To the design office,

We supply technology departments in schools and want a six-legged walking robot kit for pupils of about twelve and up. They build it, wire it and then write its gaits. We expect to sell 2,000 kits a year. It must walk straight ahead and turn on the spot, indoors on desks and hard floors.

Standing, it should fit in a storage tray with room for a 300 mm circle and 130 mm of height. Ready to walk it may weigh 500 g at most. It must carry 100 g near the middle of its body, clear a 20 mm high object under its belly, and run for one hour on a charge.

Pupils assemble it with hand tools, without soldering or liquid glue. They should be able to see the joints and their drives at work.

It has to fit what schools already own:
- sensors with three-pin plugs at 2.54 mm pitch (ground, 5 V, signal), for which we want 70 signals brought out;
- sensor brackets with two M3 holes 10 mm apart;
- 38 kHz infrared handsets;
- our 8.4 V, 1 A lithium charger, which has a keyed two-way connector at 2.5 mm pitch.

It is programmed over USB. One switch must make the legs go dead, even with the USB lead plugged in.

We work with the usual firms in this trade: plastics moulders, machinists, sheet-metal and printing shops, laser and die cutters, circuit-board assemblers, spring makers, and catalogue suppliers of fasteners, motors and electronics.

Regards,
Product manager, school kits

---

**What a foot has to carry**

A six-legged walker stands on three feet while the other three swing. I aim for 415 g ready to walk. With 100 g aboard that is 5.05 N, or 1.68 N a foot. I allow 1.9 N a foot, since the load is never quite central. That force sets the knee torque, the tilt on the hip and the section of the leg.

**Two joints a leg, and the scrub that follows**

Each leg gets a vertical hip axis and a level knee axis, so there are twelve servos. A third joint would let each foot follow a straight line. It would also add six servos and six links, and nine loaded servos with three starting would draw 9 x 0.2 + 3 x 0.6 = 3.6 A. Two joints keep that at 3 A.

The mass limit picks the servo size. Twelve standard servos of about 40 g would take 480 of the 500 g, while twelve 9 g micro servos take 108 g. They give 0.15 N m stalled, and I count on half, 0.075 N m, as lasting torque.

With the shin leaning 12 degrees inward, the foot touches the floor 23 mm outside the knee axis: 1.9 N x 23 mm = 0.044 N m. Scrub comes on top. In a straight walk with the legs radial, feet are dragged sideways. At a friction of 0.6 and 50 mm from knee to floor, that adds 1.9 x 0.6 x 50 mm = 0.057 N m. The total of 0.101 is too much.

So the four corner legs walk fanned 45 degrees sideways, where planted feet nearly keep their spacing. I estimate 0.072 N m at a knee and 0.056 at a hip, still to be tested. In this stance the middle leg of a tripod carries about 2.1 N, a tenth over my allowance, which adds about a tenth to the stresses below. At a lean of 8 degrees the feet would stand 27 mm out, and a knee would need about 0.078 N m, more than its lasting torque.

**A round body with the battery slung below**

A long body with three legs a side would walk straight more easily, but to turn on the spot its corner and middle legs need different swings. A round deck with hips every 60 degrees on a 60 mm radius takes six legs of one hand, and turns with the same swing at each.

The deck is 148 mm across. Hubs 25 mm across then lie inside its edge, and 5 mm of sheet remains outside their screw slots.

Height decides where the battery goes. The deck's top is 76 mm above the floor. Between deck and controller, even a pack lying flat, 25 mm high, would lift the highest leads from about 117 to at least 137 mm, past the limit. Hung below, the pack leaves 28 mm under its strap heads. It is turned 30 degrees, so its ends point between legs.

**One moulding for thigh and shin**

Both links hold a servo by its ears and carry something on a side plate: the knee's horn on a thigh, the foot on a shin. One part does both. A thigh takes its servo on raised bosses, a shin on the seat's back. That makes 24,000 a year from one mould. Printing at half an hour each would fill 12,000 machine hours.

It is ABS with 2 mm walls. The mould parts at the seat's back, and one slide forms the side plate's rim, outer face and holes. The weakest section is a fork arm, 4.55 x 2 mm. If the arms share the load, 1.9 N x 57 mm / 2 over 3.0 mm³ gives 18 MPa at the edge of the ear boss, about half of what ABS yields at. How long the arm lasts under repeated steps has to be tested on a walking leg.

**Joints held on one side**

A second pivot opposite each servo shaft would relieve it, but would wrap another arm round every servo. I leave it out, and the servo's own bearings take the tilt. At a hip this is 1.9 N x 59 mm = 0.11 N m. It puts about 10.4 N on the 1.4 mm steel shaft, 5 mm from the gear: 52 N mm / 0.222 mm³ = 234 MPa across the flats that begin there. Medium-carbon steel yields at 340 MPa or more, so the shaft won't bend. Its fatigue life is still to be proved by an endurance run, and play will grow with wear.

At the knee, the single-arm horn from the servo's bag is screwed to the thigh at its centre and 11.5 mm out. At the hip I want four screws and a positive centre, so a moulded acetal hub goes there. Its spigot and four pips sit in the deck.

**A deck that pupils can see through**

The deck is 4 mm clear cast acrylic, laser cut. Aluminium would hide the works, and polycarbonate chars under the laser. At 2,000 a year a moulding tool for a flat plate has nothing to add. Acrylic cracks, so the hub screws are flanged and must be tightened gently.

Twelve slots of 11 x 4 mm near the rim let the 7.8 x 2.5 mm servo plugs through. Between them lie rows of 3.2 mm holes, the outer two 10 mm apart for the sensor brackets.

**Seventy signals and a rail that can sag**

The controller is a four-layer FR4 board, 97 x 70 mm, with pin banks of 28, 26 and 16 columns: 70 in all, with 5 V on the middle row. It stands on four M3 spacers, 6 mm high.

A step-down regulator feeds the servos with 5 V at 3 A, and its current limit is set at 3.5 A. The gait starts three servos at once while at most six carry load: 3 x 0.6 + 6 x 0.2 = 3 A. At those peaks the servos leave nothing for sensors. So a second regulator, with the same coil and a limit of 1 A, feeds the 58 columns without servos. The logic has its own regulator, so a sagging servo rail does not reset it. USB feeds the logic only, so the slide switch kills the legs with USB plugged in.

The charger fixes a two-cell lithium pack. At 7.4 V and 2.2 Ah it holds 16.3 Wh, which is 1.09 hours at 15 W. With every regulator at its limit and 90% efficient, an almost empty pack gives (3.5 + 1 + 0.1) x 5 V / 0.9 / 6 V = 4.3 A, within its 5 A. Battery and charging plugs are keyed.

**Leads that follow a swinging leg**

Knee leads hang in loops under the deck and run loose through their slots. Together with the hip leads they are tied in three bundles of four above the board. A knee lead has about 80 mm to give and needs about 76 at the ends of both ranges, so the ties are drawn tight only after every joint has been moved through its travel.

**A bridge for the load**

The controller covers the deck's middle, so a load on the deck itself would have to be split between opposite sides of the rim. A clear bridge carries it in the middle instead. It is 98 x 20 mm, cut from the deck's acrylic, and stands on two nylon spacers 40 mm high, 4 mm clear of the highest tie under it. It goes on last, with two screws, and comes off again for plugging in. A third releasable tie, packed loose, is to hold the load; it still has to be added to the parts. With its spacers and screws the bridge weighs about 15 g, which the shins' lean makes up for.

**Building and repairing it**

Hubs and spacers go on the deck first. The battery lead is tied down, the pack strapped on, and the controller fitted over it. Servos slide into their segments sideways, through the fork's mouth. Each is driven to mid travel before its spline is pushed home. The spline has 20 teeth, so up to 9 degrees of error is left for software to trim.

A leg is held by one centre screw, reached through the deck from above once any leads over it are bent aside. To take the leg right off, its two leads must also be unplugged and the ties round them cut.

**Check against the brief**

- Standing circle, 300 mm: met, about 251 mm over the feet.
- Height, 130 mm: met, about 123 mm over the bridge's screws.
- Mass, 500 g: to be confirmed by weighing; the aim is 415 g, but the parts as drawn add up to about 440 g with their leads.
- Payload, 100 g: to be tested. The bridge seats the load in the middle, but the knee estimate leaves only 0.003 N m below the lasting torque at 415 g. At 440 g it becomes 0.072 x 540 / 515 = 0.075 N m and leaves nothing, so 25 g must come off, from the deck first, or the shins must lean further.
- Clearance, 20 mm: met, 28 mm at the strap heads.
- One hour's running: to be tested, with sensors too; the calculation leaves 9% in hand, which is 1.3 W for all of them. Sensors that take their full 1 A, 5.6 W from the pack, would cut the run to 16.3 / 20.6 = 0.79 hours; for them the pack would have to grow to 20.6 Wh, or 2.8 Ah.
- Straight walk and turning: to be tested. The body will yaw slightly from step to step.
- Hand tools, no solder or liquid glue: met. The board arrives soldered, the leads arrive crimped, and feet and tape have adhesive backs.
- Visible works: met from the side and at a slant through the deck. From straight above, the hubs hide most of each hip servo, and the controller covers the deck's middle.
- 70 signals: met, though the bridge must come off and the lead bundles be bent aside to reach some of the pins. Walking uses twelve and the infrared receiver one. The 58 columns without servos have 1 A of their own behind the switch, which is 17 mA each if all are in use. That supply has to be tested while walking, with the schools' own sensors; their draw shortens the run.
- Sensor brackets: met on five sides; the charging lead's tie uses the sixth.
- Infrared handset: met, with a 38 kHz receiver that looks upward.
- Charger: the two-cell pack takes its 8.4 V, and the charging lead's plug has its 2.5 mm pitch. Whether key and polarity match isn't shown; the buyer must be asked for the connector's make and wiring before the plug is ordered.
- Programming over USB: to be tested; the USB-C socket stands at the controller's edge, and its bridge chip is not drawn, like the processor.
- Switch: met. The legs go slack, since there are no brakes.

The weak spots are my own trade-offs. Twelve stalled servos would ask 7.2 A of a 3 A supply, which sags once it reaches its limit of 3.5 A. The hips have no stops of their own, and past about 80 degrees a hip drives its leg into a neighbour that stands still. This stays open until the controller's program limits each hip by where its neighbours stand. A stalled servo turns 3 W into heat beside pupils' fingers, so each servo's 5 V feed needs a cut-out that passes starts but not a lasting stall. The regulator's limit cannot do this, as one stalled servo takes only 0.6 A. A start draws the same 0.6 A, so the cut-outs must go by time. Their kind and delay have to be worked out, and the delay has to be tested on a blocked leg.

**Blocked legs**

The cut-outs are not yet in the model that follows. They hold up release, because they guard pupils.

design.py (build123d, millimetres) builds the pieces and their assembly, and ends with product, the parts list, where each made piece names the folder of its shop programs. Its other words: bodies: what moves as one, the first standing still; joins: how the copies of a body hold; joints: a tree, each at 0 in the pose drawn; holds_by: the pair that keeps a setting, or hand, or load; stops: copies that meet at the end of a range; cables: drawn only; order: each copy with the way it comes from, and how far; show: about six seconds of the product at work; in_place: wound, tied or threaded where it sits; carries: the load of its use; yearly: how many are made in a year; spec: the ratings, loads, sizes and flows of such a product; drives: what moves each axis; tools: tool points with their payload; balances: it walks, flies, swims or balances. Part 1 of 2:

FILE: design.py
"""Six-legged walking kit: a clear deck, twelve 9 g servos, twelve like leg segments and a 70-pin controller."""
import math

from build123d import *


ON_BASE = (Align.CENTER, Align.CENTER, Align.MIN)
HANGING = (Align.CENTER, Align.CENTER, Align.MAX)

# Stance
LEGS = 6
HIP_CIRCLE_R = 60
HIP_SET = (0, -3, -3, -1, 6, 2)  # each hip's turn from radial
KNEE_SET = 12  # each shin's lean inward from plumb
HIP_TRAVEL = 90  # each way from radial
KNEE_TRAVEL = (-90, 60)  # from plumb; inward the shin ends at its own thigh

# Deck
DECK_D, DECK_T = 148, 4
HUB_ACCESS_D = 6
HUB_SLOT_W, HUB_SLOT_R = 3, (7, 10)
RIM_ROW = 62  # from the middle to each row of lead slots
LEAD_SLOT_L, LEAD_SLOT_W, LEAD_SLOT_AT = 11, 4, 14
RIM_HOLE_D, RIM_HOLE_PITCH = 3.2, 5
GRID_PITCH, GRID_REACH, GRID_SLOT_L, GRID_SLOT_W = 10, 4, 9.5, 4  # the rows under the controller
VEE_SLOT_AT, VEE_SLOT_L = (5, 50), 9
STRAP_SLOT_L, STRAP_SLOT_W = 6, 3
SPACER_HOLE_D = 3.4  # M3, medium fit
POWER_LANE_Y, POWER_TIE_X = -15, 44  # where the battery lead is tied to the deck, clear of every solder tail
POWER_SLOT_X, POWER_SLOT_L, POWER_SLOT_W = 32, 17, 8  # the battery lead bends down through it

# 9 g micro servo: z along the shaft from the case's bottom, x toward the motor
SERVO_L, SERVO_W, SERVO_H, SERVO_WALL = 22.4, 11.8, 22.5, 0.8
SERVO_MID = (SERVO_L - SERVO_W) / 2  # from the shaft to the middle of the case
EAR_Z, EAR_T, EAR_SPAN, EAR_PITCH, EAR_HOLE_D, EAR_SLIT = 16.3, 1.8, 31.6, 27.6, 2.2, 1.1
TOWER_H, TOWER_D, IDLER_TOWER_D = 4.5, 11.4, 5.6
TOWER_TOP = SERVO_H + TOWER_H
LID_SEAM_Z, SEAM = 5.2, 0.2
GEAR_FLOOR_Z = 15.2
CASE_SCREW_D, CASE_SCREW_L, CASE_SCREW_HEAD, CASE_SCREW_IN = 1, 19, (1.8, 0.8), 1.2
LEAD_Z, LEAD_NOTCH, LEAD_COLLAR = 4.4, (4.4, 1.6), 0.6
TOWER_BLEND_R, GATE_DIMPLE, BOTTOM_MARK_D, BOTTOM_MARK_PITCH = 1.5, (2, 0.3), 3.4, 12
SPLINE_D, SPLINE_ROOT_D, SPLINE_TEETH, SPLINE_L = 4.8, 4.3, 20, 3  # the usual spline of 9 g servos
GEAR_CENTRES = 5.6  # shaft to idler pin, and idler pin to motor
STAGES = ((9, 47), (10, 38), (8, 32), (7, 23))  # pinion and wheel teeth from the motor on, 261 : 1
STAGE_Z = ((16.3, 17.3), (17.7, 18.7), (19.4, 20.8), (22, 25.4))
GEAR_PIN_D, POT_SHAFT_D = 1, 1.4
MOTOR_D, MOTOR_FLATS = 9.6, 8
POT_D, POT_H = 9.4, 5.5
SERVO_BOARD_Z, SERVO_BOARD_T, SERVO_CHIP = 3, 0.8, (4.9, 3.9, 1.5)
CASE_CORNER_R, CASE_EDGE_R, CASE_POST, MOTOR_NOSE_D, RUN = 0.7, 0.4, 2.2, 3, 0.05
OUTPUT_COLLAR_D, OUTPUT_HOLE_DEPTH, OUTPUT_HUB_D, OUTPUT_HUB_Z, PAD_X = 6, 5.5, 3.6, 21, -3
POT_SHAFT_Z, POT_SHAFT_FLATS = (10.7, 24), 1.1

# Leg segment: x along the side plate from the ear holes, y across the fork, z from the seat's back
DRAFT = 0.5
SEAT_T, SEAT_HALF, SEAT_REAR, SEAT_FRONT, SEAT_CORNER_R = 2, 16, 6, 18, 5.5
FORK_CLEAR, FORK_LEAD_IN, ROOT_R = 0.25, 0.6, 0.5
EAR_BOSS_D, EAR_BOSS_H = 4.4, 4.5
BACK_BOSS_H = 2.5
BACK_BOSSES = ((9.5, 13.8, 4, 1.6), (9.5, -13.4, 4, 1.6), (13.5, 0, 5, 2.1))  # x, y, outside, hole
EJECTOR_MARKS, EJECTOR_D, EJECTOR_DEPTH = ((14.5, 12), (15, -12.5), (8.8, -7.5)), 4, 0.1
PLATE_T, PLATE_H, PLATE_END, PLATE_JOG, PLATE_CORNER_R = 2, 15, 43, 10, 6
KNEE_X, KNEE_Z, KNEE_HOLE_D = 36, -2, 2.1  # the horn's two screws fit closely, and so locate it
SOCKET_AT, SOCKET_D, SOCKET_L, SOCKET_HOLE_D = (17, PLATE_H / 2), 5.5, 2.5, 3
PILOT_D, CLEAR_D = 1.6, 2.2  # for 2 mm self-tapping screws

# Hip hub and knee horn: z = 0 is the face that is screwed down
HORN_T, HORN_H, HORN_BOSS_D, HORN_GAP = 2, 4.6, 7, 0.3
SPLINE_GRIP, LEAD_IN = 0.03, 0.3  # hub and horn push on by hand, and do not rock
HEAD_SINK_D, HEAD_SINK_H = 4.4, 0.9
HUB_D, HUB_SCREW_R = 25, 10
HUB_BOSS_D, HUB_POST_D, HUB_ROOT_R = 8, 4.1, 0.3
SPIGOT_CLEAR, PIP_CLEAR, SPIGOT_H = 0.2, 0.15, 1.5  # the hub's spigot and four pips stand in the deck's hole and slots
POST_H = 4  # two diameters of thread for each screw
LINK_HOLE_D, LINK_HOLE_R, LINK_HOLE_TURN = 1, (8.5, 11), 22
ARM_HOLES, ARM_TIP_D = (4.3, 11.5), 4.4

# Foot
FOOT_D, FOOT_T, FOOT_HOLE_D, FOOT_AT = 24, 10, 6, (32, 2.5)  # stuck on by its adhesive back

# Controller: z = 0 is its underside
BOARD_L, BOARD_W, BOARD_T = 97, 70, 1.6
MOUNT_PITCH, MOUNT_HOLE_D = (89, 62), 3.2  # M3
SPACER_H, SPACER_AF, STUD_L = 6, 4.7, 6  # the spacers' bodies and their screws
PITCH, PIN, PIN_HOLE_D = 2.54, 0.64, 1  # 0.1 inch pin headers
PIN_BASE_H, PIN_H, PIN_TAIL, SOCKET_STRIP_H = 2.5, 8.5, 3, 8.5
NEAR_COLUMNS, FAR_COLUMNS, END_COLUMNS, LONG_SOCKETS = 28, 26, 16, 30
FIRST_COLUMN_X, LONG_BANK_Y, END_BANK_X = -32.8, 30, -44  # the banks' middle rows carry 5 V
STRIP_OFFSET = 5.3  # from a bank's middle row in to its socket strip
TERMINAL_AT, TERMINAL_PITCH, TERMINAL_SIZE, TERMINAL_WIRE_Z = (44, -1.5), 5, (7.6, 10, 10), 3.4
RECEIVER_SIZE, RECEIVER_LENS, RECEIVER_RISE, RECEIVER_REACH = (6, 7, 3.9), (2.3, 4.1), 17.8, 5.6  # TSOP4838: out, ground and supply at 2.54 pitch
SOCKET_MOUTH, SOCKET_DEPTH = (1.3, 1.5), 6
TERMINAL_HOLE_D, TERMINAL_SCREW_SINK, TERMINAL_SCREW_D, TERMINAL_WAY = 1.3, 2.6, 2.5, (7, 3, 3.6)
FERRULE_L, FERRULE_SIDE, FERRULE_WALL = 6, 1.7, 0.15  # 1.5 mm2, crimped square
SWITCH_AT, SWITCH_SIZE, SWITCH_PITCH, SWITCH_LEG_REACH, SWITCH_THROW, KNOB = (46.8, 12.5), (5.6, 12, 5.5), 3, 5, 3, 2.6
COILS_AT, COIL_SIDE, COIL_H = ((16.4, 0.8), (0.4, 0.8)), 12, 8  # the servos' regulator and the sensors'
USB_AT, USB_SIZE, USB_WALL, USB_DEPTH, USB_TONGUE = (44.8, -14), (7.4, 8.9, 3.3), 0.3, 5.5, (6.7, 0.7)
PLUG_SIZE, PLUG_GRIP = (2.5, 7.8, 14), 0.04

# Load bridge: cut from the deck's sheet, it stands over the controller and its leads
BRIDGE_L, BRIDGE_W, BRIDGE_POST_Y = 98, 20, 42
BRIDGE_H, BRIDGE_SPACER_AF, BRIDGE_THREAD = 40, 5.5, 10
BRIDGE_SCREW = (3, 10, 5.6, 2.4)  # two diameters of thread in the nylon

# Battery, ties and leads
PACK_L, PACK_W, PACK_H, PACK_R, PACK_TURN = 70, 25, 36, 5, 30
PACK_LEAD_AT = (21, -38)  # where its lead enters: along the pack, and down from the deck's top
TAPE_L, TAPE_W, TAPE_T = 50, 15, 1.5  # each half of the hook-and-loop tape that keeps the pack from sliding
STRAP_AT, STRAP_W, STRAP_HEAD, STRAP_LEVER = 15, 4.8, (8, 7, 5), (4, 6, 1)
TIE_W, TIE_T, TIE_HEAD, TIE_LOOP = 2.5, 1, (4.6, 4.4, 3.4), (5.8, 4.4)
CORE_D, CORE_PITCH, POWER_D, CHARGE_D = 1.2, 1.25, 2.3, 1.3  # 28 AWG servo cores, 18 AWG battery wires, 22 AWG charging wires
XT30_SIZE, XT30_NOSE, XT30_KEY, XT30_WALL, XT30_PITCH, XT30_PIN_D, XT30_DROP = (5.2, 10.2, 6), 5, 1.6, 0.6, 5, 2, 15  # the keyed XT30 battery plug
CHARGE_PLUG_SIZE, CHARGE_PITCH, TIE_CORNER_R = (4, 9, 5), 2.5, 0.8

# Screws: thread, length, head across, head high
TAPPING_SCREW, FLANGED_SCREW, SPACER_SCREW, SCREW_FLANGE = (2, 6, 3.8, 1.6), (2, 8, 3.8, 1.8), (3, 8, 5.6, 2.4), (5.4, 0.5)
M3, NUT_AF, NUT_HEX_H, NUT_H = 3, 5.5, 2.4, 4

# Places that follow
HORN_TO_BOTTOM = HORN_H + HORN_GAP + TOWER_TOP  # from a horn's screwed face to its servo's bottom
SEAT_DROP = DECK_T + HORN_TO_BOTTOM - EAR_Z + EAR_BOSS_H  # from the deck's top to the thigh's back
KNEE_DROP = SEAT_DROP - KNEE_Z
SOLE_OUT = SERVO_MID + SEAT_HALF + PLATE_T + FOOT_T
DECK_Z = KNEE_DROP + SOLE_OUT * math.sin(math.radians(KNEE_SET)) + (FOOT_AT[0] + FOOT_D / 2) * math.cos(math.radians(KNEE_SET))
BOARD_Z = DECK_Z + SPACER_H
BOARD_TOP = BOARD_Z + BOARD_T
MOUNTS = [(sx * MOUNT_PITCH[0] / 2, sy * MOUNT_PITCH[1] / 2) for sx in (-1, 1) for sy in (-1, 1)]
BRIDGE_POSTS = [(0, s * BRIDGE_POST_Y) for s in (-1, 1)]
EAR_PILOTS = [(0, EAR_PITCH / 2), (0, -EAR_PITCH / 2)]
POWER_TIE_SPAN = 2 * POWER_D + TIE_T
PACK_DROP = DECK_T + 2 * TAPE_T  # from the deck's top to the pack's
WAY_FLOOR_Z = TERMINAL_WIRE_Z - TERMINAL_WAY[2] / 2
CASE_SCREWS = [(SERVO_MID + sx * (SERVO_L / 2 - CASE_SCREW_IN), sy * (SERVO_W / 2 - CASE_SCREW_IN)) for sx in (-1, 1) for sy in (-1, 1)]


def polar(r, angle):
    return r * math.cos(math.radians(angle)), r * math.sin(math.radians(angle))


def turned(x, y, angle):
    (a, b), (c, d) = polar(x, angle), polar(y, angle + 90)
    return a + c, b + d


def deck_holes():
    """The deck's round holes: (x, y, diameter)."""
    holes = [(*polar(HIP_CIRCLE_R, 60 * k), HUB_ACCESS_D) for k in range(LEGS)]
    holes += [(*turned(RIM_ROW, i * RIM_HOLE_PITCH, 30 + 60 * k), RIM_HOLE_D) for k in range(LEGS) for i in (-1, 0, 1)]
    holes += [(POWER_TIE_X, POWER_LANE_Y + s * POWER_TIE_SPAN / 2, RIM_HOLE_D) for s in (-1, 1)]
    return holes + [(x, y, SPACER_HOLE_D) for x, y in MOUNTS + BRIDGE_POSTS]


def deck_slots():
    """The deck's slots: (x, y, length, width, angle)."""
    slots = []
    for k in range(LEGS):
        for a in (45, 135, 225, 315):
            x, y = polar(sum(HUB_SLOT_R) / 2, a)
            slots.append((*turned(HIP_CIRCLE_R + x, y, 60 * k), HUB_SLOT_R[1] - HUB_SLOT_R[0] + HUB_SLOT_W, HUB_SLOT_W, 60 * k + a))
        slots += [(*turned(RIM_ROW, s * LEAD_SLOT_AT, 30 + 60 * k), LEAD_SLOT_L, LEAD_SLOT_W, 120 + 60 * k) for s in (-1, 1)]
    slots += [(sx * VEE_SLOT_AT[0], sy * VEE_SLOT_AT[1], VEE_SLOT_L, GRID_SLOT_W, -45 * sx * sy) for sx in (-1, 1) for sy in (-1, 1)]
    straps = [turned(s * STRAP_AT, t * (PACK_W + TIE_T) / 2, PACK_TURN) for s in (-1, 1) for t in (-1, 1)]
    slots += [(x, y, STRAP_SLOT_L, STRAP_SLOT_W, PACK_TURN) for x, y in straps]
    slots.append((POWER_SLOT_X, POWER_LANE_Y, POWER_SLOT_L, POWER_SLOT_W, 0))
    # The general mounting grid: slots lie along x and y in turn, and keep clear of hubs, spacers, straps and the battery lead.
    keep_clear = [(polar(HIP_CIRCLE_R, 60 * k), 15) for k in range(LEGS)] + [(m, 8) for m in MOUNTS + BRIDGE_POSTS] + [(s, 8.5) for s in straps] + [((POWER_SLOT_X, POWER_LANE_Y), 14)]
    for i in range(-GRID_REACH, GRID_REACH + 1):
        for j in range(-GRID_REACH, GRID_REACH + 1):
            at = (i * GRID_PITCH, j * GRID_PITCH)
            if math.hypot(*at) < RIM_ROW - GRID_SLOT_L and all(math.dist(at, p) > r for p, r in keep_clear):
                slots.append((*at, GRID_SLOT_L, GRID_SLOT_W, 90 * ((i + j) % 2)))
    return slots


def make_deck():
    holes, slots = deck_holes(), deck_slots()
    with BuildPart() as deck:
        with BuildSketch():
            Circle(DECK_D / 2)
            for d in sorted({hole[2] for hole in holes}):
                with Locations(*[(x, y) for x, y, size in holes if size == d]):
                    Circle(d / 2, mode=Mode.SUBTRACT)
            for size in sorted({slot[2:4] for slot in slots}):
                with Locations(*[Pos(x, y) * Rot(0, 0, angle) for x, y, length, width, angle in slots if (length, width) == size]):
                    SlotOverall(*size, mode=Mode.SUBTRACT)
        extrude(amount=DECK_T)
    return deck.part


def make_bridge():
    """Carries the load over the middle. Two screws free it when plugs have to be reached."""
    with BuildPart() as bridge:
        with BuildSketch():
            SlotOverall(BRIDGE_L, BRIDGE_W, rotation=90)
            with Locations(*BRIDGE_POSTS):
                Circle(SPACER_HOLE_D / 2, mode=Mode.SUBTRACT)
        extrude(amount=DECK_T)
    return bridge.part


def pilot_hole(depth):
    """The hole in which a 2 mm screw cuts its thread, with a lead-in."""
    Cylinder(PILOT_D / 2, depth, align=HANGING, mode=Mode.SUBTRACT)
    Cone(PILOT_D / 2, PILOT_D / 2 + LEAD_IN, LEAD_IN, align=HANGING, mode=Mode.SUBTRACT)


def plate_inner_y(z):
    """The side plate's inner face leans away from the seat's back both ways, for draft."""
    return -SEAT_HALF - abs(z) * math.tan(math.radians(DRAFT))


def make_leg_segment():
    """Thigh and shin alike: a forked seat for a servo's ears, and a jogged side plate for a horn or a foot."""
    outer = Plane.XZ.offset(SEAT_HALF + PLATE_T)
    with BuildPart() as segment:
        with BuildSketch(outer) as plate:
            Polygon((-SEAT_REAR, 0), (SEAT_FRONT, 0), (SEAT_FRONT + PLATE_JOG, -PLATE_JOG), (PLATE_END, -PLATE_JOG), (PLATE_END, PLATE_H), (-SEAT_REAR, PLATE_H), align=None)
            fillet([v for v in plate.vertices() if v.Y > PLATE_H - 1 or v.X > PLATE_END - 1], PLATE_CORNER_R)
        extrude(amount=-PLATE_T)
        with BuildSketch(Plane.YZ):
            Polygon((plate_inner_y(-PLATE_H), -PLATE_H), (0, -PLATE_H), (0, PLATE_H), (plate_inner_y(PLATE_H), PLATE_H), (-SEAT_HALF, 0), align=None)
        extrude(amount=PLATE_END, both=True, mode=Mode.SUBTRACT)
        with BuildSketch() as seat:
            with Locations((-SEAT_REAR, -SEAT_HALF - 1)):
                Rectangle(SEAT_REAR + SEAT_FRONT, 2 * SEAT_HALF + 1, align=Align.MIN)
            fillet(seat.vertices().group_by(Axis.X)[-1].sort_by(Axis.Y)[-1], SEAT_CORNER_R)
            with Locations((-SEAT_REAR, 0)):
                RectangleRounded(2 * (SEAT_REAR + SERVO_W / 2 + FORK_CLEAR), SERVO_L + 2 * FORK_CLEAR, ROOT_R, mode=Mode.SUBTRACT)
            chamfer(seat.vertices().group_by(Axis.X)[0].sort_by(Axis.Y)[1:3], FORK_LEAD_IN)
        extrude(amount=SEAT_T)
        with BuildSketch(Plane.YZ.offset(SERVO_W / 2 + FORK_CLEAR)):  # the fillet where the seat's cross bar meets the side plate
            with Locations((plate_inner_y(SEAT_T + ROOT_R), SEAT_T)):
                Rectangle(2 * ROOT_R, 2 * ROOT_R)
                with Locations((ROOT_R, ROOT_R)):
                    Circle(ROOT_R, mode=Mode.SUBTRACT)
        extrude(amount=SEAT_FRONT - SERVO_W / 2 - FORK_CLEAR)
        with BuildSketch(Plane.XY.offset(SEAT_T)):
            with Locations((0, EAR_PITCH / 2)):
                Circle(EAR_BOSS_D / 2 - 0.1)
            with Locations((0, -EAR_PITCH / 2)):
                Circle(EAR_BOSS_D / 2)
                Rectangle(EAR_BOSS_D, SEAT_HALF + 1 - EAR_PITCH / 2, align=(Align.CENTER, Align.MAX))
        extrude(amount=EAR_BOSS_H - SEAT_T, taper=2 * DRAFT)
        for face in (Plane.XY.offset(EAR_BOSS_H), Plane(origin=(0, 0, 0), x_dir=(1, 0, 0), z_dir=(0, 0, -1))):  # a thigh takes its servo on the bosses, a shin on its back
            with Locations(face):
                with Locations(*EAR_PILOTS):
                    pilot_hole(EAR_BOSS_H)
        for x, y, d, hole in BACK_BOSSES:
            with Locations((x, y, 0)):
                Cone(d / 2 - 0.05, d / 2, BACK_BOSS_H, align=HANGING)
                Cylinder(hole / 2, 4 * BACK_BOSS_H, mode=Mode.SUBTRACT)
        with Locations(*[(x, y, SEAT_T) for x, y in EJECTOR_MARKS]):
            Cylinder(EJECTOR_D / 2, 2 * EJECTOR_DEPTH, mode=Mode.SUBTRACT)
        with Locations(outer):
            with Locations(SOCKET_AT):
                Cone(SOCKET_D / 2, SOCKET_D / 2 - 0.05, SOCKET_L, align=ON_BASE)
                Cylinder(SOCKET_HOLE_D / 2, 2 * SOCKET_L, mode=Mode.SUBTRACT)
            with Locations(*[(KNEE_X, KNEE_Z + r) for r in (0, *ARM_HOLES)]):
                Cylinder(KNEE_HOLE_D / 2, 3 * PLATE_T, mode=Mode.SUBTRACT)
    return segment.part


def spline_outline(grip=0.0):
    """The 20-tooth, 4.8 mm spline of 9 g servos."""
    step = 360 / SPLINE_TEETH
    return [polar((d - grip) / 2, step * (k + f)) for k in range(SPLINE_TEETH) for d, f in ((SPLINE_ROOT_D, -0.4), (SPLINE_D, -0.12), (SPLINE_D, 0.12), (SPLINE_ROOT_D, 0.4))]


def spline_socket():
    """What a horn's boss has cut from it: the spline with its lead-in, the screw's hole and the room for its head."""
    depth = SPLINE_L - HORN_GAP
    with BuildPart(mode=Mode.PRIVATE) as socket:
        with BuildSketch(Plane.XY.offset(-HORN_H)):
            Polygon(*spline_outline(SPLINE_GRIP), align=None)
        extrude(amount=depth)
        with Locations((0, 0, -HORN_H)):
            Cone(SPLINE_D / 2 + LEAD_IN, SPLINE_D / 2 + 0.1, LEAD_IN, align=ON_BASE)
        Cylinder(CLEAR_D / 2, HORN_H, align=HANGING)
        Cylinder(HEAD_SINK_D / 2, HEAD_SINK_H, align=HANGING)
    return socket.part


def make_hip_hub():
    """No round horn of this size comes with the servos. A spigot centres it in the deck, and four pips take the hip's torque."""
    socket = spline_socket()
    with BuildPart() as hub:
        Cylinder(HUB_D / 2, HORN_T, align=HANGING)
        with Locations((0, 0, -HORN_T)):
            Cone(HUB_BOSS_D / 2 - 0.05, HUB_BOSS_D / 2, HORN_H - HORN_T, align=HANGING)
            with PolarLocations(HUB_SCREW_R, 4, 45):
                Cone(HUB_POST_D / 2 - 0.05, HUB_POST_D / 2, POST_H - HORN_T, align=HANGING)
        fillet([e for e in hub.edges().filter_by_position(Axis.Z, -HORN_T, -HORN_T) if e.radius < HUB_BOSS_D], HUB_ROOT_R)
        with BuildSketch():
            Circle((HUB_ACCESS_D - SPIGOT_CLEAR) / 2)
            with PolarLocations(HUB_SLOT_R[0], 4, 45):
                Circle((HUB_SLOT_W - PIP_CLEAR) / 2)
        extrude(amount=SPIGOT_H)
        chamfer(hub.edges().group_by(Axis.Z)[-1], LEAD_IN)
        Cylinder(HEAD_SINK_D / 2, SPIGOT_H, align=ON_BASE, mode=Mode.SUBTRACT)
        with PolarLocations(HUB_SCREW_R, 4, 45):
            pilot_hole(POST_H)
        for r in LINK_HOLE_R:
            with PolarLocations(r, 4, 45 - LINK_HOLE_TURN):
                Hole(LINK_HOLE_D / 2)
        add(socket, mode=Mode.SUBTRACT)
    return hub.part


def make_foot():
    with BuildPart() as foot:
        Cylinder(FOOT_D / 2, FOOT_T, align=ON_BASE)
        Hole(FOOT_HOLE_D / 2)
    return foot.part


def header_pins():
    """Where the pins of each header stand on the controller: rows of (x, y), a bank's ground row first, then 5 V, then signal."""
    along = lambda n, y: [(FIRST_COLUMN_X + i * PITCH, y) for i in range(n)]
    across = lambda x: [(x, (i - (END_COLUMNS - 1) / 2) * PITCH) for i in range(END_COLUMNS)]
    return {
        "Near pin bank": [along(NEAR_COLUMNS, -LONG_BANK_Y + r * PITCH) for r in (-1, 0, 1)],
        "Far pin bank": [along(FAR_COLUMNS, LONG_BANK_Y - r * PITCH) for r in (-1, 0, 1)],
        "End pin bank": [across(END_BANK_X + r * PITCH) for r in (-1, 0, 1)],
        "Near socket strip": [along(LONG_SOCKETS, -LONG_BANK_Y + STRIP_OFFSET)],
        "Far socket strip": [along(LONG_SOCKETS, LONG_BANK_Y - STRIP_OFFSET)],
        "End socket strip": [across(END_BANK_X + STRIP_OFFSET)],
    }


TERMINAL_PINS = [(TERMINAL_AT[0], TERMINAL_AT[1] + s * TERMINAL_PITCH / 2) for s in (1, -1)]  # plus, minus
RECEIVER_AT = header_pins()["Near socket strip"][0][-2]  # its legs stand in the strip's last three sockets
SWITCH_PINS = [(SWITCH_AT[0] - SWITCH_LEG_REACH, SWITCH_AT[1] + i * SWITCH_PITCH) for i in (-1, 0, 1)]  # on, common, off


def make_controller():
    pins = [p for rows in header_pins().values() for row in rows for p in row]
    with BuildPart() as board:
        with BuildSketch():
            Rectangle(BOARD_L, BOARD_W)
            for places, d in ((MOUNTS, MOUNT_HOLE_D), (pins, PIN_HOLE_D), (TERMINAL_PINS + SWITCH_PINS, TERMINAL_HOLE_D)):
                with Locations(*places):
                    Circle(d / 2, mode=Mode.SUBTRACT)
        extrude(amount=BOARD_T)
    return board.part


# Bought parts


def pitch_radii(stage):
    pinion, wheel = STAGES[stage]
    return GEAR_CENTRES * pinion / (pinion + wheel), GEAR_CENTRES * wheel / (pinion + wheel)


def disc(x, r, z0, z1, mode=Mode.ADD):
    with Locations((x, 0, z0)):
        Cylinder(r, z1 - z0, align=ON_BASE, mode=mode)


def make_servo_case():
    """Bottom, middle and top of the see-through case, with their seams; the three are drawn as one"""
    w = SERVO_WALL
    with BuildPart() as case:
        with BuildSketch():
            with Locations((SERVO_MID, 0)):
                RectangleRounded(SERVO_L, SERVO_W, CASE_CORNER_R)
        extrude(amount=SERVO_H)
        fillet(case.edges().group_by(Axis.Z)[0] + case.edges().group_by(Axis.Z)[-1], CASE_EDGE_R)
        for z in (LID_SEAM_Z, EAR_Z - SEAM):
            with BuildSketch(Plane.XY.offset(z)):
                with Locations((SERVO_MID, 0)):
                    Rectangle(SERVO_L + 1, SERVO_W + 1)
                    RectangleRounded(SERVO_L - 2 * SEAM, SERVO_W - 2 * SEAM, CASE_CORNER_R - SEAM, mode=Mode.SUBTRACT)
            extrude(amount=SEAM, mode=Mode.SUBTRACT)
        with BuildSketch(Plane.XY.offset(EAR_Z)):
            with Locations((SERVO_MID, 0)):
                RectangleRounded(EAR_SPAN, SERVO_W, CASE_CORNER_R)
                with GridLocations(EAR_PITCH, 0, 2, 1):
                    Circle(EAR_HOLE_D / 2, mode=Mode.SUBTRACT)
                with GridLocations(EAR_SPAN, 0, 2, 1):
                    Rectangle(EAR_SPAN - EAR_PITCH, EAR_SLIT, mode=Mode.SUBTRACT)
        extrude(amount=EAR_T)
        with BuildSketch(Plane.XY.offset(SERVO_H - w)) as tower:
            Circle(TOWER_D / 2)
            with Locations((GEAR_CENTRES, 0)):
                Circle(IDLER_TOWER_D / 2)
            fillet([v for v in tower.vertices() if abs(v.Y) > 1], TOWER_BLEND_R)
        extrude(amount=TOWER_H + w)
        fillet(case.edges().group_by(Axis.Z)[-1], CASE_EDGE_R)
        with Locations((SERVO_MID, 0)):  # the gate's dimple and two ejector marks in the bottom
            Cylinder(GATE_DIMPLE[0] / 2, GATE_DIMPLE[1], align=ON_BASE, mode=Mode.SUBTRACT)
            with GridLocations(BOTTOM_MARK_PITCH, 0, 2, 1):
                Cylinder(BOTTOM_MARK_D / 2, EJECTOR_DEPTH, align=ON_BASE, mode=Mode.SUBTRACT)
        with Locations((-SERVO_W / 2, 0, LEAD_Z)):  # the collar round the lead
            Box(2 * LEAD_COLLAR, *[side + 2 * LEAD_COLLAR for side in LEAD_NOTCH])
        # The rooms for motor and gears, between four corner posts
        for z0, z1 in ((w, GEAR_FLOOR_Z), (GEAR_FLOOR_Z + w, SERVO_H - w)):
            with BuildSketch(Plane.XY.offset(z0)):
                with Locations((SERVO_MID, 0)):
                    Rectangle(SERVO_L - 2 * w, SERVO_W - 2 * w)
                with Locations(*CASE_SCREWS):
                    Rectangle(CASE_POST, CASE_POST, mode=Mode.SUBTRACT)
            extrude(amount=z1 - z0, mode=Mode.SUBTRACT)
        disc(0, TOWER_D / 2 - w, SERVO_H - w, TOWER_TOP - w, Mode.SUBTRACT)
        disc(GEAR_CENTRES, IDLER_TOWER_D / 2 - w, SERVO_H - w, TOWER_TOP - 1.4, Mode.SUBTRACT)
        disc(0, SPLINE_D / 2 + RUN, SERVO_H, TOWER_TOP, Mode.SUBTRACT)  # the output's plain bearing
        disc(0, POT_SHAFT_D / 2 + RUN, GEAR_FLOOR_Z, EAR_Z, Mode.SUBTRACT)
        disc(GEAR_CENTRES, GEAR_PIN_D / 2, GEAR_FLOOR_Z, TOWER_TOP - 0.6, Mode.SUBTRACT)
        disc(2 * GEAR_CENTRES, MOTOR_NOSE_D / 2, GEAR_FLOOR_Z, EAR_Z, Mode.SUBTRACT)
        with Locations(*CASE_SCREWS):
            Cylinder(CASE_SCREW_D / 2, CASE_SCREW_L + CASE_SCREW_HEAD[1], align=ON_BASE, mode=Mode.SUBTRACT)
            Cylinder(CASE_SCREW_HEAD[0] / 2 + 0.4, CASE_SCREW_HEAD[1], align=ON_BASE, mode=Mode.SUBTRACT)
        with Locations((-SERVO_W / 2, 0, LEAD_Z)):
            Box(3 * w, *LEAD_NOTCH, mode=Mode.SUBTRACT)
    return case.part


def shaft_flats(mode):
    """The flatted end of the potentiometer's shaft, on which the output gear sits."""
    with BuildSketch(Plane.XY.offset(OUTPUT_HUB_Z)) as end:
        Circle(POT_SHAFT_D / 2)
        Rectangle(POT_SHAFT_FLATS, POT_SHAFT_D, mode=Mode.INTERSECT)
    extrude(end.sketch, amount=POT_SHAFT_Z[1] - OUTPUT_HUB_Z, mode=mode)


def make_servo_shaft():
    """The potentiometer's steel shaft, the output's second bearing, which takes its thrust too. A leg's 0.11 N m of tilt puts 10.4 N on it, 5 from the gear: 193 MPa"""
    with BuildPart() as shaft:
        disc(0, POT_SHAFT_D / 2, POT_SHAFT_Z[0], OUTPUT_HUB_Z)
        shaft_flats(Mode.ADD)
    return shaft.part


def make_servo_output():
    """The splined output gear on the potentiometer's shaft. The servo's gears are drawn to their pitch circles"""
    with BuildPart() as output:
        disc(0, OUTPUT_HUB_D / 2, OUTPUT_HUB_Z, STAGE_Z[3][0])
        disc(0, pitch_radii(3)[1] - 0.03, *STAGE_Z[3])
        disc(0, OUTPUT_COLLAR_D / 2, STAGE_Z[3][1], TOWER_TOP - SERVO_WALL - RUN)
        disc(0, SPLINE_D / 2, STAGE_Z[3][1], TOWER_TOP)
        with BuildSketch(Plane.XY.offset(TOWER_TOP)):
            Polygon(*spline_outline(), align=None)
        extrude(amount=SPLINE_L)
        disc(0, PILOT_D / 2, TOWER_TOP + SPLINE_L - OUTPUT_HOLE_DEPTH, TOWER_TOP + SPLINE_L, Mode.SUBTRACT)
        shaft_flats(Mode.SUBTRACT)
    return output.part


def make_servo_gears():
    """Three compound gears that turn on the idler pin and on the potentiometer's shaft; they are drawn as one, at rest"""
    with BuildPart() as gears:
        disc(GEAR_CENTRES, GEAR_PIN_D / 2, GEAR_FLOOR_Z, TOWER_TOP - 0.6)
        for stage, x in enumerate((GEAR_CENTRES, 0, GEAR_CENTRES)):
            disc(x, pitch_radii(stage)[1] + 0.1 * (stage > 0), *STAGE_Z[stage])
            disc(x, pitch_radii(stage + 1)[0], STAGE_Z[stage][1], STAGE_Z[stage + 1][1])
        disc(0, POT_SHAFT_D / 2 + RUN, EAR_Z, SERVO_H, Mode.SUBTRACT)
    return gears.part


def make_servo_motor():
    with BuildPart() as motor:
        with BuildSketch(Plane.XY.offset(SERVO_BOARD_Z + SERVO_BOARD_T)):
            with Locations((2 * GEAR_CENTRES, 0)):
                Circle(MOTOR_D / 2)
                Rectangle(MOTOR_FLATS, MOTOR_D, mode=Mode.INTERSECT)
        extrude(amount=GEAR_FLOOR_Z - SERVO_BOARD_Z - SERVO_BOARD_T)
        disc(2 * GEAR_CENTRES, MOTOR_NOSE_D / 2, GEAR_FLOOR_Z, GEAR_FLOOR_Z + SERVO_WALL)
        disc(2 * GEAR_CENTRES, pitch_radii(0)[0] - 0.03, GEAR_FLOOR_Z, STAGE_Z[0][1])
    return motor.part


def make_servo_potentiometer():
    foot = SERVO_BOARD_Z + SERVO_BOARD_T
    with BuildPart() as pot:
        disc(0, POT_D / 2, GEAR_FLOOR_Z - POT_H, GEAR_FLOOR_Z)
        disc(0, POT_SHAFT_D / 2 + RUN, POT_SHAFT_Z[0] - RUN, GEAR_FLOOR_Z, Mode.SUBTRACT)
        with Locations((3, 0, foot)):
            with GridLocations(0, 2.5, 1, 3):
                Box(0.4, 0.8, GEAR_FLOOR_Z - POT_H - foot, align=ON_BASE)
    return pot.part


def make_servo_board():
    """The position loop: one eight-pin chip, with the lead's three pads at the shaft end"""
    with BuildPart() as board:
        with BuildSketch(Plane.XY.offset(SERVO_BOARD_Z)):
            with Locations((SERVO_MID, 0)):
                Rectangle(SERVO_L - 2 * SERVO_WALL, SERVO_W - 2 * SERVO_WALL)
            with Locations(*CASE_SCREWS):
                Rectangle(CASE_POST + 0.2, CASE_POST + 0.2, mode=Mode.SUBTRACT)
        extrude(amount=SERVO_BOARD_T)
        with Locations((2, 0, SERVO_BOARD_Z)):
            Box(*SERVO_CHIP, align=HANGING)
    return board.part


def make_knee_horn():
    """The single-arm horn that comes with each servo. The arm screw cuts its thread in the outer hole, and its point stands out."""
    socket = spline_socket()
    reach, big, small = ARM_HOLES[1], HORN_BOSS_D / 2, ARM_TIP_D / 2
    flank = math.degrees(math.acos((big - small) / reach))
    (ax, ay), (bx, by) = polar(big, flank), polar(small, flank)
    with BuildPart() as horn:
        with BuildSketch():
            with BuildLine():
                ThreePointArc((ax, ay), (-big, 0), (ax, -ay))
                Line((ax, -ay), (reach + bx, -by))
                ThreePointArc((reach + bx, -by), (reach + small, 0), (reach + bx, by))
                Line((reach + bx, by), (ax, ay))
            make_face()
        extrude(amount=HORN_T, dir=(0, 0, -1))
        with Locations((0, 0, -HORN_T)):
            Cone(big - 0.05, big, HORN_H - HORN_T, align=HANGING)
        with Locations((ARM_HOLES[0], 0)):
            Hole(LINK_HOLE_D / 2)
        with Locations((reach, 0)):
            pilot_hole(HORN_T)
        add(socket, mode=Mode.SUBTRACT)
    return horn.part


def screw(d, length, head_d, head_h, point=0.0, flange=None):
    """A cross-recessed pan head screw, with a point if it cuts its own thread."""
    with BuildPart() as part:
        Cylinder(head_d / 2, head_h, align=ON_BASE)
        fillet(part.edges().sort_by(Axis.Z)[-1], 0.45 * head_h)
        if flange:
            Cylinder(flange[0] / 2, flange[1], align=ON_BASE)
        Cylinder(d / 2, length - point, align=HANGING)
        if point:
            with Locations((0, 0, point - length)):
                Cone(0.1 * d, d / 2, point, align=HANGING)
        for plane in (Plane.XZ, Plane.YZ):
            with BuildSketch(plane):
                Polygon((-0.1 * head_d, 0.3 * head_h), (0.1 * head_d, 0.3 * head_h), (0.3 * head_d, head_h), (-0.3 * head_d, head_h), align=None)
            extrude(amount=0.07 * head_d, both=True, mode=Mode.SUBTRACT)
    return part.part


def make_case_screw():
    return screw(CASE_SCREW_D, CASE_SCREW_L, *CASE_SCREW_HEAD)


def make_tapping_screw():
    return screw(*TAPPING_SCREW, point=1.6)


def make_flanged_screw():
    return screw(*FLANGED_SCREW, point=1.2, flange=SCREW_FLANGE)


def make_spacer_screw():
    return screw(*SPACER_SCREW)


def make_spacer():
    with BuildPart() as spacer:
        with BuildSketch():
            RegularPolygon(SPACER_AF / 2, 6, major_radius=False)
        extrude(amount=SPACER_H)
        disc(0, M3 / 2, SPACER_H, SPACER_H + STUD_L)
        chamfer(spacer.edges().sort_by(Axis.Z)[-1], 0.3)
        disc(0, M3 / 2, 0, SPACER_H - 1, Mode.SUBTRACT)
    return spacer.part


def make_bridge_spacer():
    with BuildPart() as spacer:
        with BuildSketch():
            RegularPolygon(BRIDGE_SPACER_AF / 2, 6, major_radius=False)
        extrude(amount=BRIDGE_H)
        for z in (0, BRIDGE_H - BRIDGE_THREAD):
            disc(0, M3 / 2, z, z + BRIDGE_THREAD, Mode.SUBTRACT)
    return spacer.part


def make_bridge_screw():
    return screw(*BRIDGE_SCREW)


def make_lock_nut():
    with BuildPart() as nut:
        with BuildSketch():
            RegularPolygon(NUT_AF / 2, 6, major_radius=False)
        extrude(amount=NUT_HEX_H)
        disc(0, NUT_AF / 2 - 0.15, NUT_HEX_H, NUT_H)
        fillet(nut.edges().sort_by(Axis.Z)[-1], 0.6)
        Hole(M3 / 2)
    return nut.part


def pin_bank(columns):
    """Three rows of square pins in a plastic base that stands on z = 0, the first column at x = 0."""
    with BuildPart() as bank:
        with Locations(((columns - 1) * PITCH / 2, 0, 0)):
            Box(columns * PITCH, 3 * PITCH, PIN_BASE_H, align=ON_BASE)
            with Locations((0, 0, -PIN_TAIL)):
                with GridLocations(PITCH, PITCH, columns, 3):
                    Box(PIN, PIN, PIN_TAIL + PIN_H, align=ON_BASE)
    return bank.part


def socket_strip(columns):
    with BuildPart() as strip:
        with Locations(((columns - 1) * PITCH / 2, 0, 0)):
            Box(columns * PITCH, PITCH, SOCKET_STRIP_H, align=ON_BASE)
            with GridLocations(PITCH, 0, columns, 1):
                Box(PIN, PIN, PIN_TAIL, align=HANGING)
                with Locations((0, 0, SOCKET_STRIP_H)):
                    Box(SOCKET_MOUTH[0], *SOCKET_MOUTH, align=HANGING, mode=Mode.SUBTRACT)
                    Box(PIN - PLUG_GRIP, PIN - PLUG_GRIP, SOCKET_DEPTH, align=HANGING, mode=Mode.SUBTRACT)
    return strip.part


def make_near_pin_bank():
    return pin_bank(NEAR_COLUMNS)


def make_far_pin_bank():
    return pin_bank(FAR_COLUMNS)


def make_end_pin_bank():
    return pin_bank(END_COLUMNS)


def make_long_socket_strip():
    return socket_strip(LONG_SOCKETS)


def make_end_socket_strip():
    return socket_strip(END_COLUMNS)


def make_screw_terminal():
    deep, wide, high = TERMINAL_SIZE
    with BuildPart() as terminal:
        with BuildSketch(Plane.XZ):
            Polygon((-deep / 2, 0), (deep / 2, 0), (deep / 2, 6.5), (deep / 2 - 1.2, high), (0.8 - deep / 2, high), (-deep / 2, 7), align=None)
        extrude(amount=wide / 2, both=True)
        with GridLocations(0, TERMINAL_PITCH, 1, 2):
            Cylinder(0.5, PIN_TAIL, align=HANGING)
            with Locations((0, 0, high)):
                Cylinder(1.6, TERMINAL_SCREW_SINK, align=HANGING, mode=Mode.SUBTRACT)
            with Locations((0, 0, high - TERMINAL_SCREW_SINK)):
                Cylinder(1.85, 1.9, align=ON_BASE, mode=Mode.SUBTRACT)  # the screw is captive under the rim
            with Locations((deep / 2 - TERMINAL_WAY[0] / 2, 0, TERMINAL_WIRE_Z)):
                Box(*TERMINAL_WAY, mode=Mode.SUBTRACT)
            with Locations((0, 0, TERMINAL_WIRE_Z)):
                Cylinder(TERMINAL_SCREW_D / 2, high, align=ON_BASE, mode=Mode.SUBTRACT)
            with Locations((-deep / 2, 0, high - 3)):
                Box(2, 0.6, 2, align=ON_BASE, mode=Mode.SUBTRACT)  # the slit behind each screw
        with Locations((0, 0, high)):
            Box(deep, 0.4, 0.8, mode=Mode.SUBTRACT)  # the groove between the ways
        with Locations((-1.5, -wide / 2, 0)):
            Box(1, 1, 7, align=ON_BASE, mode=Mode.SUBTRACT)  # the groove by which terminals stack
    return terminal.part


def make_terminal_screw():
    """Its tip bears on the ferrule."""
    with BuildPart() as clamp:
        Cylinder(1.8, 1.8, align=ON_BASE)
        Cylinder(TERMINAL_SCREW_D / 2, TERMINAL_SIZE[2] - TERMINAL_SCREW_SINK - WAY_FLOOR_Z - FERRULE_SIDE, align=HANGING)
        with Locations((0, 0, 1.8)):
            Box(4, 0.6, 0.8, align=HANGING, mode=Mode.SUBTRACT)
    return clamp.part


def make_ferrule():
    """Crimps a battery wire and a charging wire into one end, 0.82 + 0.33 mm2 of copper"""
    with BuildPart() as ferrule:
        with BuildSketch(Plane.YZ):
            RectangleRounded(FERRULE_SIDE, FERRULE_SIDE, 2 * FERRULE_WALL)
            RectangleRounded(FERRULE_SIDE - 2 * FERRULE_WALL, FERRULE_SIDE - 2 * FERRULE_WALL, FERRULE_WALL, mode=Mode.SUBTRACT)
        extrude(amount=FERRULE_L / 2, both=True)
    return ferrule.part


def make_switch_body():
    deep, wide, high = SWITCH_SIZE
    with BuildPart() as body:
        Box(deep, wide, high, align=ON_BASE)
        fillet(body.edges().filter_by(Axis.Z), 0.5)
        with Locations((0, 0, high)):
            with GridLocations(0, SWITCH_THROW, 1, 2):  # the detent's dimples in the cover
                Cylinder(0.5, 0.3, align=HANGING, mode=Mode.SUBTRACT)
        with Locations((0, 0, high / 2)):
            Box(deep - 2, wide - 3 + 0.2, high - 1.6, mode=Mode.SUBTRACT)
            with Locations((deep / 2, 0)):
                Box(2.2, KNOB + SWITCH_THROW, KNOB + 0.2, mode=Mode.SUBTRACT)
        with GridLocations(0, SWITCH_PITCH, 1, 3):
            with Locations((-SWITCH_LEG_REACH, 0, high / 2)):
                Box(0.5, 0.9, high / 2 + PIN_TAIL, align=HANGING)
                with Locations((-0.25, 0)):
                    Box(SWITCH_LEG_REACH - deep / 2 + 0.5, 0.9, 0.5, align=(Align.MIN, Align.CENTER, Align.MIN))
    return body.part


def make_switch_slider():
    deep, wide, high = SWITCH_SIZE
    with BuildPart() as slider:
        Box(deep - 2.1, wide - 3 - SWITCH_THROW, high - 1.7)
        Box(deep / 2 + 4, KNOB, KNOB, align=(Align.MIN, Align.CENTER, Align.CENTER))
        fillet(slider.edges().group_by(Axis.X)[-1], 0.5)
    return slider.part


def make_coil():
    """A drum core in its square ferrite shield."""
    with BuildPart() as coil:
        with BuildSketch():
            RectangleRounded(COIL_SIDE, COIL_SIDE, 2)
        extrude(amount=COIL_H - 0.3)
        fillet(coil.edges().group_by(Axis.Z)[-1], 0.4)
        disc(0, 5.1, COIL_H - 1.2, COIL_H, Mode.SUBTRACT)
        with Locations((0, 0, COIL_H)):
            with PolarLocations(COIL_SIDE / 2 + 0.2, 4, 45):  # the pockets in the shield's corners
                Box(1, 2.4, 1, align=HANGING, mode=Mode.SUBTRACT)
        disc(0, 4.6, 0, COIL_H)
        Box(5, COIL_SIDE + 0.8, 0.3, align=ON_BASE)
    return coil.part


def make_usb_socket():
    """A USB-C socket, which opens toward x at the controller's edge."""
    deep, wide, high = USB_SIZE
    with BuildPart() as socket:
        with BuildSketch(Plane.YZ):
            with Locations((0, high / 2)):
                RectangleRounded(wide, high, 1.2)
        extrude(amount=deep / 2, both=True)
        with BuildSketch(Plane.YZ.offset(deep / 2)):
            with Locations((0, high / 2)):
                RectangleRounded(wide - 2 * USB_WALL, high - 2 * USB_WALL, 1.2 - USB_WALL)
                Rectangle(*USB_TONGUE, mode=Mode.SUBTRACT)
        extrude(amount=-USB_DEPTH, mode=Mode.SUBTRACT)
    return socket.part


def make_receiver():
    """The infrared receiver stands in three sockets, bent over on its legs so that its lens looks up. Its legs are drawn as thick as header pins"""
    wide, long, thick = RECEIVER_SIZE
    lens_r, lens_at = RECEIVER_LENS
    leg_z = RECEIVER_RISE + thick / 3
    with BuildPart() as receiver:
        with Locations((0, RECEIVER_REACH + long / 2, RECEIVER_RISE)):
            Box(wide, long, thick, align=ON_BASE)
        fillet(receiver.edges().filter_by(Axis.Z), 0.6)
        with Locations((0, RECEIVER_REACH + lens_at, RECEIVER_RISE + thick - 0.6)):
            Sphere(lens_r)
        with BuildSketch(*[Plane.YZ.offset(i * PITCH) for i in (-1, 0, 1)]):
            with BuildLine():
                FilletPolyline((0, SOCKET_STRIP_H - SOCKET_DEPTH), (0, leg_z), (RECEIVER_REACH, leg_z), radius=1.5)
            trace(line_width=PIN)
        extrude(amount=PIN / 2, both=True)
    return receiver.part


def make_servo_plug():
    """Three crimped sockets at 2.54 pitch in a housing with a catch window for each."""
    thick, wide, high = PLUG_SIZE
    with BuildPart() as plug:
        Box(thick, wide, high, align=ON_BASE)
        chamfer(plug.edges().filter_by(Axis.Z).group_by(Axis.X)[0], 0.4)
        with GridLocations(0, PITCH, 1, 3):
            Box(PIN - PLUG_GRIP, PIN - PLUG_GRIP, PIN_H - PIN_BASE_H + 0.5, align=ON_BASE, mode=Mode.SUBTRACT)
            with Locations((0, 0, high)):
                Box(1.7, 1.7, 4, align=HANGING, mode=Mode.SUBTRACT)
            with Locations((-thick / 2, 0, 6)):
                Box(0.6, 1.5, 4, mode=Mode.SUBTRACT)
    return plug.part


def tie(wide, high, radius):
    """A 2.5 mm cable tie drawn shut about the x axis, with its head on top and its tail cut off."""
    with BuildPart() as loop:
        with BuildSketch(Plane.YZ):
            RectangleRounded(wide + 2 * TIE_T, high + 2 * TIE_T, radius + TIE_T)
            RectangleRounded(wide, high, radius, mode=Mode.SUBTRACT)
        extrude(amount=TIE_W / 2, both=True)
        with BuildSketch(Plane.XY.offset(high / 2)):
            RectangleRounded(*TIE_HEAD[:2], 0.8)
        extrude(amount=TIE_HEAD[2])
        fillet(loop.edges().group_by(Axis.Z)[-1], 0.6)
    return loop.part


def make_lead_tie():
    return tie(*TIE_LOOP, TIE_CORNER_R)


def make_charge_tie():
    """Through two holes at the deck's rim and over the charging lead, whose pull it takes."""
    return tie(RIM_HOLE_PITCH - TIE_T, DECK_T + CHARGE_D, TIE_T / 2)


def make_power_tie():
    """Holds both battery wires down on the deck, under the controller; its head hangs below"""
    return tie(POWER_TIE_SPAN - TIE_T, DECK_T + POWER_D, TIE_T / 2)


def make_battery_strap():
    """Round the pack and through two slots of the deck. Its head lies under the pack, where a finger opens it"""
    high = PACK_H + PACK_DROP
    with BuildPart() as strap:
        with BuildSketch(Plane.YZ) as band:
            Rectangle(PACK_W + 2 * TIE_T, high + 2 * TIE_T)
            fillet(band.vertices().group_by(Axis.Y)[0], PACK_R + TIE_T)
            fillet(band.vertices().group_by(Axis.Y)[-1], TIE_T + 0.5)
            with BuildSketch(mode=Mode.SUBTRACT) as room:
                Rectangle(PACK_W, high)
                fillet(room.vertices().group_by(Axis.Y)[0], PACK_R)
        extrude(amount=STRAP_W / 2, both=True)
        with Locations((0, 0, -high / 2)):
            Box(*STRAP_HEAD, align=HANGING)
            with Locations((0, STRAP_HEAD[1] / 2, -STRAP_HEAD[2])):
                Box(*STRAP_LEVER, align=ON_BASE)
    return strap.part


def make_battery():
    """A two-cell pack in a shrunk sleeve, which is open at the ends."""
    with BuildPart() as pack:
        with BuildSketch(Plane.YZ):
            RectangleRounded(PACK_W, PACK_H, PACK_R)
        extrude(amount=PACK_L / 2, both=True)
        fillet(pack.edges().group_by(Axis.X)[0] + pack.edges().group_by(Axis.X)[-1], 1.5)
        with BuildSketch(Plane.YZ.offset(PACK_L / 2), Plane.YZ.offset(-PACK_L / 2)):
            RectangleRounded(PACK_W - 8, PACK_H - 8, PACK_R)
        extrude(amount=0.4, both=True, mode=Mode.SUBTRACT)
    return pack.part


def make_battery_pad():
    with BuildPart() as pad:
        Box(TAPE_L, TAPE_W, TAPE_T, align=HANGING)
    return pad.part


def xt30_section(inset, length, way, mode=Mode.ADD):
    """The XT30's section, with the two cut corners that let it mate one way only."""
    with BuildSketch() as section:
        Rectangle(XT30_SIZE[0] - 2 * inset, XT30_SIZE[1] - 2 * inset)
        chamfer(section.vertices().group_by(Axis.Y)[0], XT30_KEY - inset / 2)
    extrude(section.sketch, amount=length, dir=(0, 0, way), mode=mode)


def make_battery_plug():
    """On the controller's lead: two pins in a shroud, which opens downward from z = 0."""
    with BuildPart() as plug:
        xt30_section(0, XT30_SIZE[2], 1)
        xt30_section(0, XT30_NOSE, -1)
        xt30_section(XT30_WALL, XT30_NOSE, -1, Mode.SUBTRACT)
        with GridLocations(0, XT30_PITCH, 1, 2):
            Cylinder(XT30_PIN_D / 2, XT30_NOSE - 1, align=HANGING)
            with Locations((0, 0, XT30_SIZE[2])):
                Cylinder(POWER_D / 2 + 0.1, XT30_SIZE[2] / 2, align=HANGING, mode=Mode.SUBTRACT)
    return plug.part


def make_battery_socket():
    """On the pack's own lead: its live contacts lie deep in a nose that stands up from z = 0."""
    with BuildPart() as socket:
        xt30_section(0, XT30_SIZE[2], -1)
        xt30_section(XT30_WALL + RUN, XT30_NOSE, 1)
        with GridLocations(0, XT30_PITCH, 1, 2):
            Cylinder((XT30_PIN_D - PLUG_GRIP) / 2, XT30_NOSE, align=ON_BASE, mode=Mode.SUBTRACT)
            with Locations((0, 0, -XT30_SIZE[2])):
                Cylinder(POWER_D / 2 + 0.1, XT30_SIZE[2] / 2, align=ON_BASE, mode=Mode.SUBTRACT)
    return socket.part


def make_charge_plug():
    deep, wide, high = CHARGE_PLUG_SIZE
    with BuildPart() as plug:
        Box(deep, wide, high)
        with Locations((-deep / 2, 0, 0)):
            with GridLocations(0, CHARGE_PITCH, 1, 2):
                Box(deep, 1.8, 1.8, mode=Mode.SUBTRACT)
        with Locations((0, 0, high / 2)):
            Box(3, 2, 1.2)  # the key
    return plug.part

# Where the pieces stand
DECK = Pos(0, 0, DECK_Z)
BOARD = Pos(0, 0, BOARD_TOP)
HIPS = [DECK * Rot(0, 0, 60 * k) * Pos(HIP_CIRCLE_R, 0, 0) for k in range(LEGS)]
LEG_FRAMES = [hip * Rot(0, 0, turn) for hip, turn in zip(HIPS, HIP_SET)]
HUBS = [hip * Pos(0, 0, -DECK_T) for hip in HIPS]
THIGHS = [leg * Pos(0, SERVO_MID, -SEAT_DROP) for leg in LEG_FRAMES]
HIP_SERVOS = [leg * Pos(0, 0, -DECK_T - HORN_TO_BOTTOM) * Rot(0, 0, 90) for leg in LEG_FRAMES]
KNEES = [thigh * Pos(KNEE_X, -SEAT_HALF, KNEE_Z) for thigh in THIGHS]
HORNS = [knee * Rot(90, 0, 0) * Rot(0, 0, 90) for knee in KNEES]
KNEE_SERVOS = [knee * Rot(0, KNEE_SET, 0) * Rot(90, 0, 0) * Pos(0, 0, -HORN_TO_BOTTOM) for knee in KNEES]
SHINS = [servo * Pos(SERVO_MID, 0, EAR_Z) * Plane(origin=(0, 0, 0), x_dir=(0, -1, 0), z_dir=(0, 0, -1)).location for servo in KNEE_SERVOS]
SERVOS = HIP_SERVOS + KNEE_SERVOS
OUTPUTS = [horn * Pos(0, 0, -HORN_TO_BOTTOM) for horn in HUBS + HORNS]
PLATE_FACE = Plane.XZ.offset(SEAT_HALF + PLATE_T).location
PACK = DECK * Rot(0, 0, PACK_TURN)
PLUGS_A_BANK = 6
PLUGS = [BOARD * Pos(FIRST_COLUMN_X + i * PITCH, side * LONG_BANK_Y, PIN_BASE_H) for side in (-1, 1) for i in range(PLUGS_A_BANK)]

# Three bundles of four leads, each through two ties: x, y and height above the deck
BUNDLES = {"near": ((-6, -28, 29), (23, -28, 28)), "far": ((-8, 31, 30), (22, 29, 24)), "end": ((-39, 0, 27), (-59, -4, 21))}
TIES = [DECK * Plane(origin=at, x_dir=(way := (Vector(b) - Vector(a)).normalized()), z_dir=way.cross(Vector(0, 0, 1).cross(way))).location for a, b in BUNDLES.values() for at in (a, b)]
POWER_TIE = DECK * Pos(POWER_TIE_X, POWER_LANE_Y, (POWER_D - DECK_T) / 2)
BATTERY_PLUG = DECK * Pos(POWER_SLOT_X, POWER_LANE_Y, -XT30_DROP)
CHARGE_TIE = DECK * Rot(0, 0, -30) * Pos(RIM_ROW, RIM_HOLE_PITCH / 2, (CHARGE_D - DECK_T) / 2)
CHARGE_PLUG = DECK * Pos(67, -37, CHARGE_PLUG_SIZE[2] / 2) * Rot(0, 0, -35)

# Each plug's lead on its way to its bundle's first tie
RISES = [
    [(-31, -24, 32), (-28, -12.5, 32), (-31.5, -2.5, 29)], [(-28.5, -24, 31), (-25.5, -12.5, 31), (-28.5, -2.5, 28.5)],
    [(-25, -32.5, 38.5)], [(-20.5, -30.5, 34)], [(-19, -29, 32.5)], [(-16.5, -27.5, 31)],
    [(-31, 24, 32), (-28, 12.5, 32), (-31.5, 4.5, 29)], [(-28.5, 24, 31), (-25.5, 12.5, 31), (-29, 4.5, 29)],
    [(-23, 30.5, 33.5)], [(-20, 30, 33)], [(-19.5, 30, 31)], [(-17, 29, 31)],
]
# Each servo's lead above the deck, from its bundle's last tie to its slot: bundle, lane in the bundle, plug, way
LEAD_WAYS = {
    ("knee", 5): ("near", 0, 2, [(33, -32, 24), (32, -41, 21), (20, -49, 22), (4, -53, 23), (-10, -58, 21), (-15, -62, 11)]),
    ("hip", 6): ("near", 1, 3, [(35, -29, 29.5), (43, -32.5, 30), (46, -40, 28), (39, -51, 25), (28, -58, 20), (17, -62, 10)]),
    ("knee", 6): ("near", 2, 4, [(38, -27.5, 28), (52, -28.5, 28), (57, -36, 25), (53, -41, 17), (48, -42, 8)]),
    ("hip", 1): ("near", 3, 5, [(42, -24.5, 31), (60, -26.5, 32), (73, -26, 27), (73, -24.5, 16), (68.5, -24, 5.5), (64, -21, 3)]),  # round and under the USB plug's way
    ("knee", 1): ("far", 0, 11, [(35, 22, 25), (49, 20, 21), (58, 19, 11)]),
    ("hip", 2): ("far", 1, 10, [(39, 27, 25), (51, 29, 28), (57, 37, 25), (53, 42, 16), (48, 43, 8)]),
    ("knee", 2): ("far", 2, 9, [(32, 31, 25), (37, 39, 31), (35, 49, 33), (28, 55, 27), (20, 59, 17), (15, 61, 7)]),
    ("hip", 3): ("far", 3, 8, [(30, 33, 26), (32, 40, 32), (23, 47, 33), (7, 51, 24), (-6, 57, 16), (-13, 61, 7)]),
    ("hip", 4): ("end", 0, 6, [(-66, 1, 18), (-66, 9, 14), (-62, 17, 7)]),
    ("knee", 3): ("end", 1, 7, [(-70, -6, 24), (-77, -4, 31), (-74, 2, 36), (-63, 17, 28), (-52, 35, 14)]),
    ("knee", 4): ("end", 2, 1, [(-68, -9, 25), (-72, -19, 35), (-73, -27, 32), (-66, -25, 14)]),
    ("hip", 5): ("end", 3, 0, [(-68, -10, 21), (-74, -20, 21), (-73, -30, 20), (-65, -37, 17), (-53, -42, 11)]),
}
# Below the deck: outward, sideways and down from the hip. The leads run loose through their slots, so the loops above pay out as a leg swings:
# a knee's lead has 80 to give from its slot and needs about 76 at the ends of both ranges
HANGING_WAYS = {
    "hip": [(1, -20, -15), (1, -18, -28)],
    "knee": [(5, 24, -12), (12, 30, -19), (18, 23, -27)],
    ("hip", 4): [(1, -24, -15), (0, -29, -35)],
    ("knee", 1): [(4, 26, -18), (5, 33, -37), (11, 28, -42), (18, 20, -34)],
    ("knee", 3): [(7, 14, -11), (15, 10, -14), (21, 12, -20)],
    ("knee", 4): [(1, 19, -11), (9, 21, -17), (20, 19, -21)],
    ("knee", 6): [(5, 29, -14), (12, 34, -23), (18, 26, -27)],
}
UP = Vector(0, 0, 1)
RED, BLACK = "#e01810 rubber", "black rubber"


def spot(place, x=0, y=0, z=0):
    return (place * Pos(x, y, z)).position


def heading(place, x, y, z):
    return (spot(place, x, y, z) - spot(place)).normalized()


def rounded(vector):
    return [round(v, 2) for v in vector]


def station(body, at, way=None, edge=None, pitch=CORE_PITCH):
    return {"body": body, "at": at, "way": way, "edge": edge, "pitch": pitch}
